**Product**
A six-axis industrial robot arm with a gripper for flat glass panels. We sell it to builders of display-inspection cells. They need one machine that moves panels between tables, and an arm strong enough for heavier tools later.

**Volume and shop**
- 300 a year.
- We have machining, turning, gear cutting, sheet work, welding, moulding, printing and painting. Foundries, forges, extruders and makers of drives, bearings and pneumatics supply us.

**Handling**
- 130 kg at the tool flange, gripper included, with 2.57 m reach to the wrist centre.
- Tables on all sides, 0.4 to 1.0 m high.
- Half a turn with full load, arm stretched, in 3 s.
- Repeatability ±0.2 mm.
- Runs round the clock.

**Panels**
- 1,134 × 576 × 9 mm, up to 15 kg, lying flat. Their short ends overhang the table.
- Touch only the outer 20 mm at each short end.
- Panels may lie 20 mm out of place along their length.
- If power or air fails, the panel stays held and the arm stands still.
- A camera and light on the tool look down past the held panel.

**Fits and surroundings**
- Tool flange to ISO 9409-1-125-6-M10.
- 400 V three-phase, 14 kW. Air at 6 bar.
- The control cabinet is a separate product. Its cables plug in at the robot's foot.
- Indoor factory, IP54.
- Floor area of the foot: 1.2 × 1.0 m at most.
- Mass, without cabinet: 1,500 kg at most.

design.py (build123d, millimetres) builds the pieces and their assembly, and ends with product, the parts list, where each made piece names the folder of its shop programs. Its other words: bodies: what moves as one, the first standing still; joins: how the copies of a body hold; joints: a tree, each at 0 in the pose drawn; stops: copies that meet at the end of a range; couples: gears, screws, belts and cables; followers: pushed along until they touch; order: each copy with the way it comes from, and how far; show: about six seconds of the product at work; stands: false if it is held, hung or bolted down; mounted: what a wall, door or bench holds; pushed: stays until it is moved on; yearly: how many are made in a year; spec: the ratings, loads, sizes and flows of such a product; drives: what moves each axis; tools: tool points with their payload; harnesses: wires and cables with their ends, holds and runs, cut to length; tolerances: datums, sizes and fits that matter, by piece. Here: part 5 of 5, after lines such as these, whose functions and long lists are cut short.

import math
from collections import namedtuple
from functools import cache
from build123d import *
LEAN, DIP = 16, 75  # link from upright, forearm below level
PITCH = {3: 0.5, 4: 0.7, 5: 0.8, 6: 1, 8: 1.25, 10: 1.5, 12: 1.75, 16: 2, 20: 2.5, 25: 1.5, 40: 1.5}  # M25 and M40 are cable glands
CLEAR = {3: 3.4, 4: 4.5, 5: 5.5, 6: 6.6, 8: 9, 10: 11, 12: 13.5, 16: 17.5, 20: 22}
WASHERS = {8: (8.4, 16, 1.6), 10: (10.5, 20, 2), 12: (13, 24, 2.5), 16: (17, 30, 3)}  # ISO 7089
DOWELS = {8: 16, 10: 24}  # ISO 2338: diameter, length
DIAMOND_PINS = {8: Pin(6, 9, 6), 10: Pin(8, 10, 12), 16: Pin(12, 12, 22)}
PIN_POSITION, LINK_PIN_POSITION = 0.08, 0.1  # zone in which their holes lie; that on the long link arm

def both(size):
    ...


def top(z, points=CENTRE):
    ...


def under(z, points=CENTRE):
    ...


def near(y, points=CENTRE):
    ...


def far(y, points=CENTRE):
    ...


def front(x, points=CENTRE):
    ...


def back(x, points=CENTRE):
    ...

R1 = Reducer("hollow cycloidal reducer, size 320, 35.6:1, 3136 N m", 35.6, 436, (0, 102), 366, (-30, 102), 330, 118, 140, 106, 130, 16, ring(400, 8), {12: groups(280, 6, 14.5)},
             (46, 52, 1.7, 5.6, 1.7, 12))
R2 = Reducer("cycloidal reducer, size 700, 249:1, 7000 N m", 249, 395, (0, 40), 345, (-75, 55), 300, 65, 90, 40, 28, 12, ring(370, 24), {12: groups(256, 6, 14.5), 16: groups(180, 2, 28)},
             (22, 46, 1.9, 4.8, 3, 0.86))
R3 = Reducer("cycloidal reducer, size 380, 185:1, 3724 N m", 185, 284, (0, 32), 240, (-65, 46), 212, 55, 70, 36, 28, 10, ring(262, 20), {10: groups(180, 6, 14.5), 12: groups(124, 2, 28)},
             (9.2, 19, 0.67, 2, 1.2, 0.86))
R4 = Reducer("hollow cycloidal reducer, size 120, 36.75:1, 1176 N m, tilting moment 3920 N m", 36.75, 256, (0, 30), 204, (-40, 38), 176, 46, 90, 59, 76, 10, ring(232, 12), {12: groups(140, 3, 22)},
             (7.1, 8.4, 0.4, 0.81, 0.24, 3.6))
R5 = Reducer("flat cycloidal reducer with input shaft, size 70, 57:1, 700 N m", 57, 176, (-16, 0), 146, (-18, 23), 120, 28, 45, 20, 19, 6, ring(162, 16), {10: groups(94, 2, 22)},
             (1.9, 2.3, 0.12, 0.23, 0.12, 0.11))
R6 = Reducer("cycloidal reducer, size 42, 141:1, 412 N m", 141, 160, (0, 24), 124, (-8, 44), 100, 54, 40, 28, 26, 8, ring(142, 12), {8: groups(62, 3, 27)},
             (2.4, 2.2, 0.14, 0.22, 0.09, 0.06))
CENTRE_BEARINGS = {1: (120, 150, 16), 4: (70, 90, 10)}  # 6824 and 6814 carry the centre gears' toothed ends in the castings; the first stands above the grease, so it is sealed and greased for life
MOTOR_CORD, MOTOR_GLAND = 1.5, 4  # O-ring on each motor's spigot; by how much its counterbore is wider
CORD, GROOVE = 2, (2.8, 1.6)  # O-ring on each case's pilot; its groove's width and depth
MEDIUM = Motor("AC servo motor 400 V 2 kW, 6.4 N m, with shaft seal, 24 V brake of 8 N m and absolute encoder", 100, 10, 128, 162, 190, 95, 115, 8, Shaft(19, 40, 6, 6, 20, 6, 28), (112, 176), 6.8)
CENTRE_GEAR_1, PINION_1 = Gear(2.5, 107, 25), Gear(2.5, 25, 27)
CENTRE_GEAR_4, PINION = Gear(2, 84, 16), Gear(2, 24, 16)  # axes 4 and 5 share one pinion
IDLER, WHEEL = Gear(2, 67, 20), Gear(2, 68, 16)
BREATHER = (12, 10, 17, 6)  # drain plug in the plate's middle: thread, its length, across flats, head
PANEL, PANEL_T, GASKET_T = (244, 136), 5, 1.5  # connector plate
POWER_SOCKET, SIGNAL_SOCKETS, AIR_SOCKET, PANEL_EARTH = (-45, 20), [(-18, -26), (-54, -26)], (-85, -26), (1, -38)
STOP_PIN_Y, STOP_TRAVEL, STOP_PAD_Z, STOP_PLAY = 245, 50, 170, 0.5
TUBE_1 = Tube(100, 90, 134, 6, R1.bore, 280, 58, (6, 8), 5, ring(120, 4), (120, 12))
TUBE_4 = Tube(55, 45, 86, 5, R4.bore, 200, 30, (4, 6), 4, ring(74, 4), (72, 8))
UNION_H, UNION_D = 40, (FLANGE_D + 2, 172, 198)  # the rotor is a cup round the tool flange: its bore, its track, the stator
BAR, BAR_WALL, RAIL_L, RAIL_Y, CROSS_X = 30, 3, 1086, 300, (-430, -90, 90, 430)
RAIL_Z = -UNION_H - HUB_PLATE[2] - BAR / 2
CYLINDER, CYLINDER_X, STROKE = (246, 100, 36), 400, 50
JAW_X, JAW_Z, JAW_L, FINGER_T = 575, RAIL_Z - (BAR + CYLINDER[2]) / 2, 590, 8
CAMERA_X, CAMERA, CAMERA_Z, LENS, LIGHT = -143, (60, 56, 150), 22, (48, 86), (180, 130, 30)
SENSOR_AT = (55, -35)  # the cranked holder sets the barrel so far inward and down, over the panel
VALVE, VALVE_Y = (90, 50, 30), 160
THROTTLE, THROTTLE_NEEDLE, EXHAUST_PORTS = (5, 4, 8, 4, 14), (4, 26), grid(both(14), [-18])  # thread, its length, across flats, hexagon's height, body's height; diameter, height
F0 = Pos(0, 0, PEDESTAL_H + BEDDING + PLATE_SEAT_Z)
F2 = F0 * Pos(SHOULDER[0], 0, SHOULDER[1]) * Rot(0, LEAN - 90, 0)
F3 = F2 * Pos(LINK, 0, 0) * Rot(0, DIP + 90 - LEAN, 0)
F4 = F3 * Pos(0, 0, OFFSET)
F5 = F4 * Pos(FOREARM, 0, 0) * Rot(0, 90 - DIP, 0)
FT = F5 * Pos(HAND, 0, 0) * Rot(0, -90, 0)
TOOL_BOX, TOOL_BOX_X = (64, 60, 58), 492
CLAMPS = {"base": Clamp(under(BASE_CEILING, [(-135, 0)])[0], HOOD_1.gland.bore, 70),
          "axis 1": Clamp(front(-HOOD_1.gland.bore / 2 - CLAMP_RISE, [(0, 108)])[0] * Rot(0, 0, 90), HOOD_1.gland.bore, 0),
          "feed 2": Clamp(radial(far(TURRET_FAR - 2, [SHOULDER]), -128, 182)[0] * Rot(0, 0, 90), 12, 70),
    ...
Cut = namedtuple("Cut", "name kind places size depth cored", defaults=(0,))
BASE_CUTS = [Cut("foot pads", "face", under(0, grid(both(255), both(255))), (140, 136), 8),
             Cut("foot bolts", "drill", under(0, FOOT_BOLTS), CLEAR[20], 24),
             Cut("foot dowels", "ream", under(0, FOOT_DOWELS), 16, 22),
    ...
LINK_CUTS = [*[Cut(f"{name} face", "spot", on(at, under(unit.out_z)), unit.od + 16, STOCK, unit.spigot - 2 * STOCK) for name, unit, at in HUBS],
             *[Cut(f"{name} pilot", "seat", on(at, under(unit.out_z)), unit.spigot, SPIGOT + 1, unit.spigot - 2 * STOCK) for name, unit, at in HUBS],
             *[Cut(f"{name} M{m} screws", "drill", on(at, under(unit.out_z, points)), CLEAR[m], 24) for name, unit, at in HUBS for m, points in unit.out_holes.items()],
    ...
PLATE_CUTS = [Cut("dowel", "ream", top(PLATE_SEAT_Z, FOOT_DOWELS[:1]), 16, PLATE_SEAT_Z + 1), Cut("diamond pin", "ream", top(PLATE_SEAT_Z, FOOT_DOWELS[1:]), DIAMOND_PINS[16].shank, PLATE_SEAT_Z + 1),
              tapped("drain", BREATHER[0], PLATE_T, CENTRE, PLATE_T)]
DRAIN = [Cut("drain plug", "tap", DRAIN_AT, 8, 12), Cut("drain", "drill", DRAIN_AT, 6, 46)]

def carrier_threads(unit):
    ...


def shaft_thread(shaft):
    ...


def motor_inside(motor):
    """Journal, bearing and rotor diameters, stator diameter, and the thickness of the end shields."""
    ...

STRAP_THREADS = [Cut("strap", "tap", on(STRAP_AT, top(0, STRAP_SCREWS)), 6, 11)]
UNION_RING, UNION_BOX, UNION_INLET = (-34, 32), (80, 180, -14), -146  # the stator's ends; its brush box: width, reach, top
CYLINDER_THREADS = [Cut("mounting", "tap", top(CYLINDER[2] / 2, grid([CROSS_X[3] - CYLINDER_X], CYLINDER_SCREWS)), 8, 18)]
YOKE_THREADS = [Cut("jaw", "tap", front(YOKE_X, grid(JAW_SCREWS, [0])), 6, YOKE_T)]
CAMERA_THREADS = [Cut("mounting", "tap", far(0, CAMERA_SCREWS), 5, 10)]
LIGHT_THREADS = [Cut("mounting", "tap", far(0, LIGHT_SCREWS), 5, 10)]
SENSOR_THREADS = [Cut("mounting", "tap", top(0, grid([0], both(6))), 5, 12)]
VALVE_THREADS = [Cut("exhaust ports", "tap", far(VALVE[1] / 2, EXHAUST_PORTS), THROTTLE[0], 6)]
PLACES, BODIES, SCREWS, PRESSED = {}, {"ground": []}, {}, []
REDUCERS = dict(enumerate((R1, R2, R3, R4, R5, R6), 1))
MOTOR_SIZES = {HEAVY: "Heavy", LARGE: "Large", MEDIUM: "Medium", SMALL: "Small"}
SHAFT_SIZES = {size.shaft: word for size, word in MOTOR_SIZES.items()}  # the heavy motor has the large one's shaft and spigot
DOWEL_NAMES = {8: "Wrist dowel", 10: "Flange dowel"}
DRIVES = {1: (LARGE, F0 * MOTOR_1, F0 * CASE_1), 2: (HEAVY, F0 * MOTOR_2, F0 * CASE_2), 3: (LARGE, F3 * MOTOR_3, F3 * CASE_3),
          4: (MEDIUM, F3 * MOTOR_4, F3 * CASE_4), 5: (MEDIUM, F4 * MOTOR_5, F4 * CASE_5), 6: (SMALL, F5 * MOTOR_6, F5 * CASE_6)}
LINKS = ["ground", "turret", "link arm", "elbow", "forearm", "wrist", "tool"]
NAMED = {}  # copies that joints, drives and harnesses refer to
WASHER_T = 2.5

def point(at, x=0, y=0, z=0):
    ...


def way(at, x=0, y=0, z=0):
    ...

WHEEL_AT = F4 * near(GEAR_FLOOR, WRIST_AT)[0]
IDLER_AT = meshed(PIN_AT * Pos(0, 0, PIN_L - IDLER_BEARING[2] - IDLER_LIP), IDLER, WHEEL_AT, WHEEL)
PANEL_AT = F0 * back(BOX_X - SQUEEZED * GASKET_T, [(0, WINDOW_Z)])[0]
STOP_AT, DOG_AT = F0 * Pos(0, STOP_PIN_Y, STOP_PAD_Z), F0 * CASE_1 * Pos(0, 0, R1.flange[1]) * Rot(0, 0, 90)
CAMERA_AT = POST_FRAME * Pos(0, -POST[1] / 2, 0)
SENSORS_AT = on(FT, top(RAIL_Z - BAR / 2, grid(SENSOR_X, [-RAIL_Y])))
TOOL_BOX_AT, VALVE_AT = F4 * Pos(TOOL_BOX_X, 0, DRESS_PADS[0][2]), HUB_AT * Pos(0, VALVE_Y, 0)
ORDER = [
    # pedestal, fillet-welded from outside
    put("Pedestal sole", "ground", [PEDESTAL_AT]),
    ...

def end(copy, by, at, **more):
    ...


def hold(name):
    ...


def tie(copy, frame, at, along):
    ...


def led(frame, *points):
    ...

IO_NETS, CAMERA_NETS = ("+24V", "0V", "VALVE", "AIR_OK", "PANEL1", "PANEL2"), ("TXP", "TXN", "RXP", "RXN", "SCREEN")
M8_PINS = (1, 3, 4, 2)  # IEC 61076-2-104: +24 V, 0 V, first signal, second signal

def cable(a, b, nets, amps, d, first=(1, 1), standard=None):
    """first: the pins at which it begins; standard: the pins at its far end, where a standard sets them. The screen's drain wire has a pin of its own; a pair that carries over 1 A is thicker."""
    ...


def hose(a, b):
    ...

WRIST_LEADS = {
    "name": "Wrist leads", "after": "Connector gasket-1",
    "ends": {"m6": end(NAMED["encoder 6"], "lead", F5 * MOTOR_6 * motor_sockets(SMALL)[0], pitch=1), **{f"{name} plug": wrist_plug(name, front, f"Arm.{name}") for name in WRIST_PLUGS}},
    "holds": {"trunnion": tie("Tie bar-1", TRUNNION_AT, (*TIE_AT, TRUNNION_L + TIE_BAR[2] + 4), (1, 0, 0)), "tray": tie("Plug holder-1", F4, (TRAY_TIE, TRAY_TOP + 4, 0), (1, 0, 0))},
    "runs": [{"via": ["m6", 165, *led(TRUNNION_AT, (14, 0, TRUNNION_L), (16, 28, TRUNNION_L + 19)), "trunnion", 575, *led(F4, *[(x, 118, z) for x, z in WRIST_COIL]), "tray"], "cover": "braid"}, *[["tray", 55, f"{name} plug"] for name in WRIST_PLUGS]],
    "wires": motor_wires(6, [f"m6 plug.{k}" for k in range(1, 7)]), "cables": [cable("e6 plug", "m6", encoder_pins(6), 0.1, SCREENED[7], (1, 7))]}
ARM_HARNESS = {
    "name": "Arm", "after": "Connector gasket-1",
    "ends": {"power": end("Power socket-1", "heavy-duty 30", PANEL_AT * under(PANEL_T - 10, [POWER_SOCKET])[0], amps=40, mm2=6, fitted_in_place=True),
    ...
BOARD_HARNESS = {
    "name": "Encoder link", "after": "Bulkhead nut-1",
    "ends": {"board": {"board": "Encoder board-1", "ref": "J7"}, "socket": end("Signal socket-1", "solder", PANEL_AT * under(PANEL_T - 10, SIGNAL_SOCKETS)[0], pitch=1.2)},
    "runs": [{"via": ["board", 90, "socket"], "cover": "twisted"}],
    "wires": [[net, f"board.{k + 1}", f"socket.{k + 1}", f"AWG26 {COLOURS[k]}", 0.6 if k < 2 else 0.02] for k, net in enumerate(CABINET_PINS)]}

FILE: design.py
DRESS_PACK = {
    "name": "Dress pack",
    "ends": {"box io": end("Tool box-1", "M12 12", TOOL_BOX_AT * front(TOOL_BOX[0] / 2, [(0, 18)])[0]),
             "box air": end("Tool box-1", "fitting", TOOL_BOX_AT * back(-TOOL_BOX[0] / 2, [(0, 45)])[0]),
             "union io": end("Union stator-1", "lead", FT * Pos(-14, UNION_INLET, UNION_BOX[2]), pitch=1), "union air": end("Union stator-1", "fitting", FT * Pos(-28, UNION_INLET, UNION_BOX[2]))},
    "holds": {name: hold(f"dress {name}") for name in ("root", "middle", "end")},
    "runs": [["box air", 210, *led(F4, (385, 0, 155), (355, 0, 186)), "root"],
             {"via": ["root", 595, *led(F4, (560, 25, 165), (700, 100, 100), (830, 105, 140)), "middle"], "cover": "conduit 40"},
             {"via": ["box io", 415, *led(F4, (690, 10, 103), (830, 65, 120)), "middle"], "cover": "conduit 17"},
             {"via": ["middle", 820, *led(F4, (975, -150, 150), (1150, -215, 165), (1310, -220, 120)), "end"], "cover": "conduit 40"},  # 60 clear of the camera's circle; it bows out as far as axis 5 needs
             ["end", 74, "union io"], ["end", 81, "union air"]],
    "cables": [cable("box io", "union io", IO_NETS + CAMERA_NETS, 1.2, 6), hose("box air", "union air")]}
CYLINDERS_AT = [FT * Rot(0, 0, turn) * Pos(CYLINDER_X, 0, JAW_Z) for turn in (0, 180)]
AIR_LINES = [(k, *line) for k in (0, 1) for line in (("shut", 12, -70, 410), ("open", -12, -100, 360))]  # port, its place on valve and cylinder, length
UNION_LEADS = {"valve": (-6, 19), "camera": (-4, -21), "light": (4, -21), "sensor 1": (-13, -15), "sensor 2": (13, -15)}

LEAD_Z = RAIL_Z - BAR / 2 - 2
GRIPPER_TIES = {"camera": tie("Cross bar-1", FT, (CROSS_X[1] + BAR / 2 + 2, -215, RAIL_Z), (0, 1, 0)), "light": tie("Cross bar-1", FT, (CROSS_X[1] + 10, -230, LEAD_Z), (0, 1, 0)),
                **{f"sensor {k}": tie(f"Cross bar-{k}", FT, (CROSS_X[k], -200, LEAD_Z), (0, 1, 0)) for k in (1, 2)}}
GRIPPER_UNITS = {"valve": ("Valve-1", "M8 4", VALVE_AT * near(-VALVE[1] / 2, [(0, -18)])[0], IO_NETS[:4], 0.1, [135, point(FT, 0, 40, -92)]),
                 "camera": ("Camera-1", "lead", CAMERA_AT * front(CAMERA[0] / 2, [(-12, CAMERA_Z + CAMERA[2] - 8)])[0], IO_NETS[:2] + CAMERA_NETS, 0.3, [250, point(FT, -25, -70, -95), "camera", 320]),
                 "light": ("Dome light-1", "M8 3", CAMERA_AT * front(25, [(-30, -125)])[0], IO_NETS[:2], 0.6, [275, point(FT, -20, -70, -105), "light", 155]),
                 **{f"sensor {k}": (f"Panel sensor-{k}", "M8 3", SENSORS_AT[k - 1] * back(-22, [SENSOR_AT])[0], ("+24V", "0V", f"PANEL{k}"), 0.05, [245, point(FT, x, -80, -105), f"sensor {k}", length])
                    for k, x, length in ((1, -50, 265), (2, 50, 75))}}
GRIPPER_LEADS = [{"name": f"Gripper {name}", "ends": {"union": end("Union rotor-1", "lead", FT * under(-UNION_H, [UNION_LEADS[name]])[0], pitch=1), "unit": end(copy, plug, at, pitch=1, keyed=f"label {name}")},
                  "holds": {label: held for label, held in GRIPPER_TIES.items() if label in via}, "runs": [["union", *via, "unit"]], "cables": [cable("union", "unit", nets, amps, 4, standard=M8_PINS if plug.startswith("M8") else None)]}
                 for name, (copy, plug, at, nets, amps, via) in GRIPPER_UNITS.items()]
GRIPPER_HOSES = [{"name": f"Cylinder {k + 1} {port}", "runs": [["valve", length, *led(FT, ((1 - 2 * k) * 110, VALVE_Y - 10, -125)), "cylinder"]], "cables": [hose("valve", "cylinder")],
                  "ends": {"valve": end("Valve-1", "fitting", VALVE_AT * under(-VALVE[2], [((1 - 2 * k) * 14, y)])[0]),
                           "cylinder": end(f"Cylinder body-{k + 1}", "fitting", CYLINDERS_AT[k] * (far, near)[k]((1 - 2 * k) * CYLINDER[1] / 2, [(x, -6)])[0])}} for k, port, y, x, length in AIR_LINES]
AIR_FEED = {"name": "Valve feed", "runs": [["union", 190, *led(FT, (22, 40, -100)), "valve"]], "cables": [hose("union", "valve")],
            "ends": {"union": end("Union rotor-1", "lead", FT * under(-UNION_H, [(12, 17)])[0]), "valve": end("Valve-1", "fitting", VALVE_AT * near(-VALVE[1] / 2, [(24, -18)])[0])}}

# ---------------------------------------------------------------- the product
WHITE, GREY, DARK, BLACK = "#e9e7e1 paint", "#a3a5a6 paint", "#2e2f31 paint", "black paint"
# The aluminium castings are ordered from the foundry in temper T6
IRON, CAST_AL, AL, MILD, GEAR_STEEL, TOUGH = "ductile iron", "aluminium A356", "aluminium 6061-T6", "mild steel S235", "case-hardening steel 16MnCr5", "alloy steel 42CrMo4"
MADE = [(IRON, WHITE, ["Base", "Turret"]), (CAST_AL, WHITE, ["Link arm", "Elbow housing"]), (CAST_AL, GREY, ["Forearm"]), (IRON, GREY, ["Tilt body"]),
        (MILD, DARK, ["Pedestal sole", "Pedestal side", "Pedestal end", "Pedestal top"]), (MILD, GREY, ["Mounting plate"]), (MILD, WHITE, ["Connector plate", "Cable plate", "Zero pointer"]),
        ("wear steel 450 HB", WHITE, ["Stop dog", "Stop cover"]), (MILD, DARK, ["Clamp plate", "Clamp bracket"]), ("steel C45", "blackened steel", ["Axis 1 tube", "Axis 4 tube", "Stop slide"]),
        (MILD, "blackened steel", ["Stop buffer"]), ("PA6-GF30", "black plastic", ["Axis 1 hood", "Axis 4 hood"]), ("PA12", "black plastic", ["Tie bar", "Plug holder", "Finger shoe"]),
        (GEAR_STEEL, "steel", ["Axis 1 pinion", "Wrist pinion", "Idler gear", "Axis 5 wheel"]), (TOUGH, "blackened steel", ["Idler pin", "Stop pin", "Trunnion", "Tool flange"]),
        ("aluminium 7075-T6", GREY, ["Forearm adapter", "Wrist nose"]), (AL, "aluminium", ["Motor plate"]), (AL, GREY, ["Forearm cover"]),
        ("rubber NBR", "black rubber", ["Connector gasket", "Cover gasket", "Buffer pad", "Shoe pad"]), ("foam", "black rubber", ["Foot seal"]), ("FR4", "green plastic", ["Encoder board"]),
        (AL, BLACK, ["Hose collar", "Hub plate", "Rail", "Cross bar", "Jaw bar", "Finger", "Hanger", "Guard beam", "Camera post"])]


def female(cuts):
    return [{"male": False, "d": cut.size, "pitch": PITCH[cut.size], "from": point(at), "to": point(at, z=-cut.depth)} for cut in cuts for at in cut.places]


def male(m, length):
    return [{"male": True, "d": m, "pitch": PITCH[m], "from": [0, 0, 0], "to": [0, 0, -length]}]


def bought(name, finish, grams, material="steel", threads=None):
    return {"bought": name, "finish": finish, "material": material, "grams": round(grams) or grams, **({"threads": threads} if threads else {})}


def reducer_pieces(n, unit):
    inlet = {1: "centre gear", 4: "centre gear", 5: "input shaft"}.get(n, "input gear")
    parts = ("reducer case", "carrier", "main bearing", "cycloid disc", "crankshaft", inlet)
    finishes = {"reducer case": WHITE if n < 5 else GREY, "carrier": WHITE if n == 1 else "steel"}
    threads = {"carrier": female(carrier_threads(unit)), "input shaft": female(shaft_thread(MEDIUM.shaft)), "reducer case": female(DRAIN[:1]) if unit is R1 else None}
    return {**{f"Axis {n} {part}": bought(unit.name, finishes.get(part, "steel"), 1000 * kg, threads=threads.get(part)) for part, kg in zip(parts, unit.kg)},
            f"Axis {n} output seal": bought(unit.name, "black rubber", unit.out_d / 4, "rubber FKM"),
            f"Axis {n} O-ring": {"bought": f"ORING {unit.pilot - 2 * GROOVE[1]:g}x{CORD}", "material": "rubber NBR"}}


def motor_pieces(size, name):
    shaft, fitting = size.shaft, SHAFT_SIZES[size.shaft]
    shares = {"motor housing": ("black paint", 0.2), "stator": ("copper", 0.38), "motor bearing": ("steel", 0.015), "brake": ("black paint", 0.14), "encoder": ("black plastic", 0.02), "rotor": ("steel", 0.23)}
    return {**{f"{name} {part}": bought(size.name, finish, 1000 * size.kg * share, threads=female(shaft_thread(shaft)) if part == "rotor" else None) for part, (finish, share) in shares.items()},
            f"{name} motor seal": bought(size.name, "black rubber", motor_inside(size)[0] / 4, "rubber FKM"),
            f"{fitting} motor O-ring": {"bought": f"ORING {round(size.spigot)}x{MOTOR_CORD}", "material": "rubber NBR"},
            f"{fitting} key": bought(f"parallel key DIN 6885 A {shaft.key_w}x{shaft.key_h}x{shaft.key_l}", "steel", shaft.key_w * shaft.key_h * shaft.key_l / 130),
            f"{fitting} end washer": bought(f"shaft end washer {CLEAR[shaft.screw]}x{shaft.washer}x{WASHER_T}", "blackened steel", shaft.washer ** 2 / 68)}


UNION = "rotary union with slip ring, 1 air way, 6 circuits 24 V 2 A and screened Ethernet, ISO 9409-1-125"
SWIVEL = "swivel clamp for corrugated hose, bore 54"
GUIDED = f"guided pneumatic cylinder with long ball guides and a spring lock at the shut end, bore 25, stroke limited to {STROKE}, 6 bar"
PAINTED = {**dict.fromkeys(("M16x130", "M16x140", "M16x50", "M12x40", "M10x40", "M8x16"), WHITE), **dict.fromkeys(("M10x50", "M5x16"), GREY)}  # screws that are sprayed with the arm
PIECES = {
    **{name: {"folder": name.lower().replace(" ", "_"), "material": material, "finish": finish} for material, finish, names in MADE for name in names},
    **{name: {"bought": standard, "finish": PAINTED.get(standard.split()[1], "zinc steel")} for name, standard in SCREWS.items()},
    **{f"Washer M{m}": {"bought": f"ISO7089 M{m}", "finish": GREY if m == 8 else WHITE} for m in WASHERS},
    **{name: piece for n, unit in REDUCERS.items() for name, piece in reducer_pieces(n, unit).items()},
    **{name: piece for size, word in MOTOR_SIZES.items() for name, piece in motor_pieces(size, word).items()},
    **{f"Cable clamp {c.bore}": bought(f"hinged cable clamp with rubber lining, bore {c.bore}", "black plastic" if c.bore > 50 else "zinc steel", 3 * c.bore) for c in CLAMPS.values()},
    "Swivel clamp": bought(SWIVEL, "black plastic", 220, threads=female(STRAP_THREADS)), "Clamp strap": bought(SWIVEL, "blackened steel", 38),
    **{f"Gland M{m}": bought(f"barrier cable gland M{m}, filled with resin round each wire, IP66", "nickel", m * m / 7, "brass", male(m, 11)) for m in (25, 40)},
    **{f"Gland nut M{m}": bought(f"gland lock nut M{m}", "nickel", 0.7 * m, "brass", female([Cut("thread", "tap", top(6), m, 6)])) for m in (25, 40)},
    **{f"Axis {n} carrier bearing": bought(REDUCERS[n].name, "steel", grams) for n, grams in ((1, 450), (4, 160))},
    **{f"Axis {n} gear bearing {part} ring": bought(name, "steel", share * grams) for part, share in (("inner", 0.4), ("outer", 0.6))
       for n, name, grams in ((1, "ball bearing 6824-2RS, 120x150x16", 570), (4, "ball bearing 6814, 70x90x10", 135))},
    **{f"Spacer {high}": bought(f"spacer sleeve 14x6.6x{high}", "blackened steel", 0.94 * high) for high in (20, 50, 70, 75)},
    **{f"Axis {n} tube seal": bought(f"radial shaft seal {tube.od}x{tube.seal[0]}x{tube.seal[1]} FKM", "black rubber", tube.od / 2, "rubber FKM") for n, tube in ((1, TUBE_1), (4, TUBE_4))},
    "Wrist seal": bought("radial shaft seal 72x95x10 FKM", "black rubber", 35, "rubber FKM"),
    "Wrist bearing inner ring": bought("ball bearing 6815-2RS C3, 75x95x10", "steel", 60), "Wrist bearing outer ring": bought("ball bearing 6815-2RS C3, 75x95x10", "steel", 90),
    "Compression limiter": bought("knurled, flanged compression limiter for M5, 8x5", "zinc steel", 1.4),
    "Breather drain": bought("breather drain plug M12 with a sintered disc, IP66", "nickel", 17, "brass", male(*BREATHER[:2])),
    "Plate bedding": bought("steel-filled epoxy resin for bedding machine plates", "dark grey plastic", 1600, "resin"),
    "Idler bearing inner ring": {"bought": "BEARING 6204"}, "Idler bearing outer ring": {"bought": "BEARING 6204"},
    "Idler washer": bought(f"shaft end washer 9x27x{WASHER_T}", "blackened steel", 10),
    "Foot dowel": {"bought": "ISO2338 16x32"}, **{DOWEL_NAMES[d]: {"bought": f"ISO2338 {d}x{length}"} for d, length in DOWELS.items()},
    **{f"Diamond pin {d}": bought(f"hardened locating pin with shoulder, diamond head {d} f7, shank {pin.shank} n6", "steel", pin.shank ** 2 * (pin.length + pin.hole) / 160) for d, pin in DIAMOND_PINS.items()},
    "Standoff": {"bought": "STANDOFF M3x15"}, "Bulkhead nut": {"bought": "ISO4035 M12"},
    "Earth stud": {"bought": "STUD M6x16"}, "Lock washer": bought("toothed lock washer DIN 6798 A 6.4", "zinc steel", 0.3), "Lock nut": {"bought": "ISO7040 M6"},
    "Grease plug": bought("sealing screw plug M10x12", "zinc steel", 12, threads=male(10, 12)),
    "Cover plug": bought("sealing screw plug M6x6", "zinc steel", 3, threads=male(6, 6)),
    "Taper plug": bought("self-sealing taper plug M8", "zinc steel", 3, threads=male(8, 8)), "Small taper plug": bought("self-sealing taper plug M6", "zinc steel", 1, threads=male(6, 6)),
    "Idler circlip": {**bought("internal circlip DIN 472 47x1.75", "blackened steel", 7, "spring steel"), "flexible": True},
    "Wrist snap ring": {**bought("external snap ring SW 75x1.5, a circlip without lugs", "blackened steel", 6, "spring steel"), "flexible": True},
    "Earth block": bought("earth terminal block, 16 mm2", "black plastic", 60),
    "Power socket": bought("heavy-duty bulkhead socket, size 16B, 500 V, 9 poles of 40 A, 21 of 16 A and a leading earth", "dark grey paint", 300, "aluminium"),
    "Signal socket": bought("M23 flange socket, 17 poles", "nickel", 60, "brass"), "Tool socket": bought("M23 flange socket, 12 poles, coded 20 degrees", "nickel", 60, "brass"),
    "Air bulkhead": bought("push-in bulkhead fitting for 6 mm hose", "nickel", 25, "brass", male(12, 16)),
    "Tool box": bought("tool interface box with M12 socket, air coupling and base seal, IP67", "grey paint", 320, "aluminium"),
    "Union rotor": bought(UNION, BLACK, 2200, "aluminium"), "Union stator": bought(UNION, BLACK, 1100, "aluminium"),
    "Cylinder body": bought(GUIDED, BLACK, 1500, "aluminium", female(CYLINDER_THREADS)), "Cylinder yoke": bought(GUIDED, "steel", 560, threads=female(YOKE_THREADS)),
    "Valve": bought("5/2 solenoid valve 24 V 2 W on a manifold with inlet check valve and pressure switch, grips without power", "black plastic", 300, "aluminium", female(VALVE_THREADS)),
    "Exhaust throttle": bought("exhaust throttle M5 with silencer and lock nut, 1.8 mm2 fully open", "nickel", 6, "brass", male(*THROTTLE[:2])),
    "Camera": bought("Ethernet camera 24 V 6 W with lens", BLACK, 850, "aluminium", female(CAMERA_THREADS)),
    "Dome light": bought("dome light with LEDs, 24 V 14 W, with lens hood", BLACK, 600, "aluminium", female(LIGHT_THREADS)),
    "Panel sensor": bought("side-looking photoelectric sensor 24 V with background suppression, set to 150 mm, in its holder", "black plastic", 70, "aluminium", female(SENSOR_THREADS))}

ELBOW_DOWN = DIP - LEAN
# From the upright link and the level forearm: axis 2 goes 53 back and 110 forward, axis 3 goes 110 up and 80 down.
# Past the controller's limits the dogs meet their buffers: at 59 back and 118 forward, and at 112 up and 82 down.
# These pads take an overrun at teaching speed, as when the zero is lost; at working speed the cabinet's monitored limits brake the axis first.
AXES = {1: (F0, (0, 0, 1), [-180, 180]), 2: (F2, (0, 1, 0), [-53 - LEAN, 110 - LEAN]), 3: (F3, (0, 1, 0), [-110 - ELBOW_DOWN, 80 - ELBOW_DOWN]),
        4: (F4, (1, 0, 0), [-360, 360]), 5: (F5, (0, 1, 0), [DIP - 210, DIP + 30]), 6: (F5, (1, 0, 0), [-360, 360])}
RATINGS = {1: (3136, 7840, 77), 2: (7000, 17500, 63), 3: (3724, 9310, 63), 4: (660, 1970, 136), 5: (700, 1750, 148), 6: (360, 1030, 200)}  # N m rated and peak, degrees a second


def spindle(name, body, at):
    return {"name": name, "type": "hinge", "on": body, "moves": name, "at": point(at), "axis": way(at, z=1)}


def in_unit(follower, n, inlet, ratio):
    return {"follows": follower, "drive": f"A{n}", "ratio": ratio, "between": [f"Axis {n} {inlet}-1", f"Axis {n} crankshaft-1"], "unit": True}


def spur(follower, driver, copies_in_mesh, own, other):
    return {"follows": follower, "drive": driver, "ratio": -other.teeth / own.teeth, "between": copies_in_mesh}


def close_holes(cuts, *names, zone=PIN_POSITION):
    """Each pair is made in one clamping or through one jig."""
    return {"features": [{"at": point(at, z=-2), "d": cut.size, "size": "H7", "position": zone} for cut in cuts if cut.name.endswith(names) for at in cut.places]}


JAWS = ("right jaw", "left jaw")
product = {
    "name": "Six-axis panel-handling robot, 130 kg, 2.57 m",
    "yearly": 300,
    "pieces": PIECES,
    "bodies": BODIES,
    # Screws are of class 12.9 and set with a threadlocker, which also seals the through holes of the grease rooms; liquid gasket lies under the tubes' flanges, the hoods, the motor plate and the carrier of axis 5
    "joins": [*[[f"Pedestal {wall}-{k}", f"Pedestal {plate}-1", "weld"] for wall in ("side", "end") for k in (1, 2) for plate in ("sole", "top")],
              *[[f"Pedestal side-{j}", f"Pedestal end-{k}", "weld"] for j in (1, 2) for k in (1, 2)], *[["Plate bedding-1", plate, "glue"] for plate in ("Pedestal top-1", "Mounting plate-1")],
              ["Stop pin-1", "Stop slide-1", "press"], *[[f"Stop buffer-{k}", "Stop slide-1", "glue"] for k in (1, 2)],
              ["Foot dowel-1", "Mounting plate-1", "press"], *PRESSED, ["Earth stud-1", "Connector plate-1", "press"],
              ["Foot seal-1", "Mounting plate-1", "glue"], *[[f"Shoe pad-{k}", f"Finger shoe-{k}", "glue"] for k in (1, 2, 3, 4)],
              *[[f"Standoff-{k}", "Connector plate-1", "press"] for k in (1, 2, 3, 4)], *[[f"Buffer pad-{k}", "Turret-1" if k < 3 else "Elbow housing-1", "glue"] for k in (1, 2, 3, 4)],
              ["Axis 1 tube seal-1", "Turret-1", "press"], ["Axis 4 tube seal-1", "Elbow housing-1", "press"], ["Wrist seal-1", "Forearm-1", "press"],
              *[[f"Axis {n} gear bearing inner ring-1", f"Axis {n} centre gear-1", "press"] for n in CENTRE_BEARINGS], ["Wrist bearing inner ring-1", "Trunnion-1", "press"],
              ["Idler bearing outer ring-1", "Idler gear-1", "press"], ["Idler circlip-1", "Idler gear-1", "snap"], ["Wrist snap ring-1", "Trunnion-1", "snap"],
              ["Idler bearing inner ring-1", "Idler pin-1", "press"], ["Hose collar-1", "Axis 6 reducer case-1", "clamp"]],
    "joints": [*[{"name": f"A{n}", "type": "hinge", "on": LINKS[n - 1], "moves": LINKS[n], "at": point(DRIVES[n][2]), "axis": way(frame, *axis), "range": travel} for n, (frame, axis, travel) in AXES.items()],
               *[spindle(f"rotor {n}", LINKS[max(n - 1, 1) + (n == 3)], at) for n, (_, at, _) in DRIVES.items()],
               spindle("centre gear 1", "turret", DRIVES[1][2]), spindle("centre gear 4", "elbow", DRIVES[4][2]), spindle("wheel 5", "forearm", WHEEL_AT), spindle("idler", "forearm", IDLER_AT),
               {"name": "stop pin", "type": "slide", "on": "ground", "moves": "stop pin", "at": point(STOP_AT), "axis": [1, 0, 0], "range": list(both(STOP_TRAVEL))},
               *[{"name": name, "type": "slide", "on": "tool", "moves": name, "at": point(at), "axis": way(at, 1), "range": list(both(STROKE / 2))} for name, at in zip(JAWS, CYLINDERS_AT)]],
    "stops": [{"joint": "stop pin", "at": at, "between": [f"Stop buffer-{k}", "Base-1"]} for k, at in zip((2, 1), both(STOP_TRAVEL))],
    "followers": [{"joint": "stop pin", "between": ["Stop pin-1", "Stop dog-1"], "pushed": True}],
    "couples": [in_unit("centre gear 1", 1, "centre gear", R1.ratio), spur("rotor 1", "centre gear 1", ["Axis 1 pinion-1", "Axis 1 centre gear-1"], PINION_1, CENTRE_GEAR_1),
                in_unit("rotor 2", 2, "input gear", -R2.ratio), in_unit("rotor 3", 3, "input gear", R3.ratio),
                in_unit("centre gear 4", 4, "centre gear", R4.ratio), spur("rotor 4", "centre gear 4", ["Wrist pinion-1", "Axis 4 centre gear-1"], PINION, CENTRE_GEAR_4),
                in_unit("wheel 5", 5, "input shaft", -R5.ratio), spur("idler", "wheel 5", ["Idler gear-1", "Axis 5 wheel-1"], IDLER, WHEEL),
                spur("rotor 5", "idler", ["Wrist pinion-2", "Idler gear-1"], PINION, IDLER), in_unit("rotor 6", 6, "input gear", R6.ratio)],
    "drives": [*[{"joint": f"A{n}", "by": [NAMED[f"motor {n}"], NAMED[f"rotor {n}"]], "rated": rated, "peak": peak, "speed": speed, "brake": True} for n, (rated, peak, speed) in RATINGS.items()],
               *[{"joint": name, "by": [f"Cylinder body-{k}", f"Cylinder yoke-{k}"], "rated": 220, "peak": 290, "speed": 200} for k, name in enumerate(JAWS, 1)]],
    "tools": [{"on": "Tool flange-1", "at": point(FT), "payload_kg": 105}],  # the arm's 130 kg less the gripper; the fingers themselves are made for panels of 15 kg
    "harnesses": [ARM_HARNESS, WRIST_LEADS, BOARD_HARNESS, DRESS_PACK, *GRIPPER_LEADS, AIR_FEED, *GRIPPER_HOSES],
    "tolerances": {"Mounting plate": close_holes(PLATE_CUTS, "dowel", "pin"), "Base": close_holes(BASE_CUTS, "dowels", "pilot", "dowel"), "Link arm": close_holes(LINK_CUTS, "pilot", "dowel", zone=LINK_PIN_POSITION)},
    "order": ORDER,
    "show": [{"move": dict.fromkeys(JAWS, STROKE / 2), "seconds": 0.3}, {"move": dict.fromkeys(JAWS, -STROKE / 2), "seconds": 0.3},
             {"move": {"A2": 8, "A3": -38, "A5": 30}, "seconds": 1},
             {"move": {"A1": -55, "A2": 20, "A3": -70, "A4": 60, "A5": -30, "A6": 90}, "seconds": 1.6},
             {"move": {"A1": 0, "A2": 8, "A3": -38, "A4": 0, "A5": 30, "A6": 0}, "seconds": 1.6},
             {"move": {"A2": 0, "A3": 0, "A5": 0}, "seconds": 1}, {"move": dict.fromkeys(JAWS, STROKE / 2), "seconds": 0.3}],
    "stands": False, "mounted": ["Pedestal sole-1"],
    "spec": {"grams": 1280000, "volts": 400, "watts": 14000, "ip": 54, "mates": [["Tool flange-1", "PCD 125"]],  # the mass is an estimate: arm 950 kg, pedestal and plate 305, gripper 25
             "loads": [{"on": "Tool flange-1", "newtons": 1275, "way": [0, 0, -1], "at": point(FT)}],
             "flows": [{"of": "air", "bar": 6, "bore": 4, "in": point(PANEL_AT, *AIR_SOCKET, PANEL_T + 10), "out": GRIPPER_HOSES[0]["ends"]["cylinder"]["at"]}]},
}
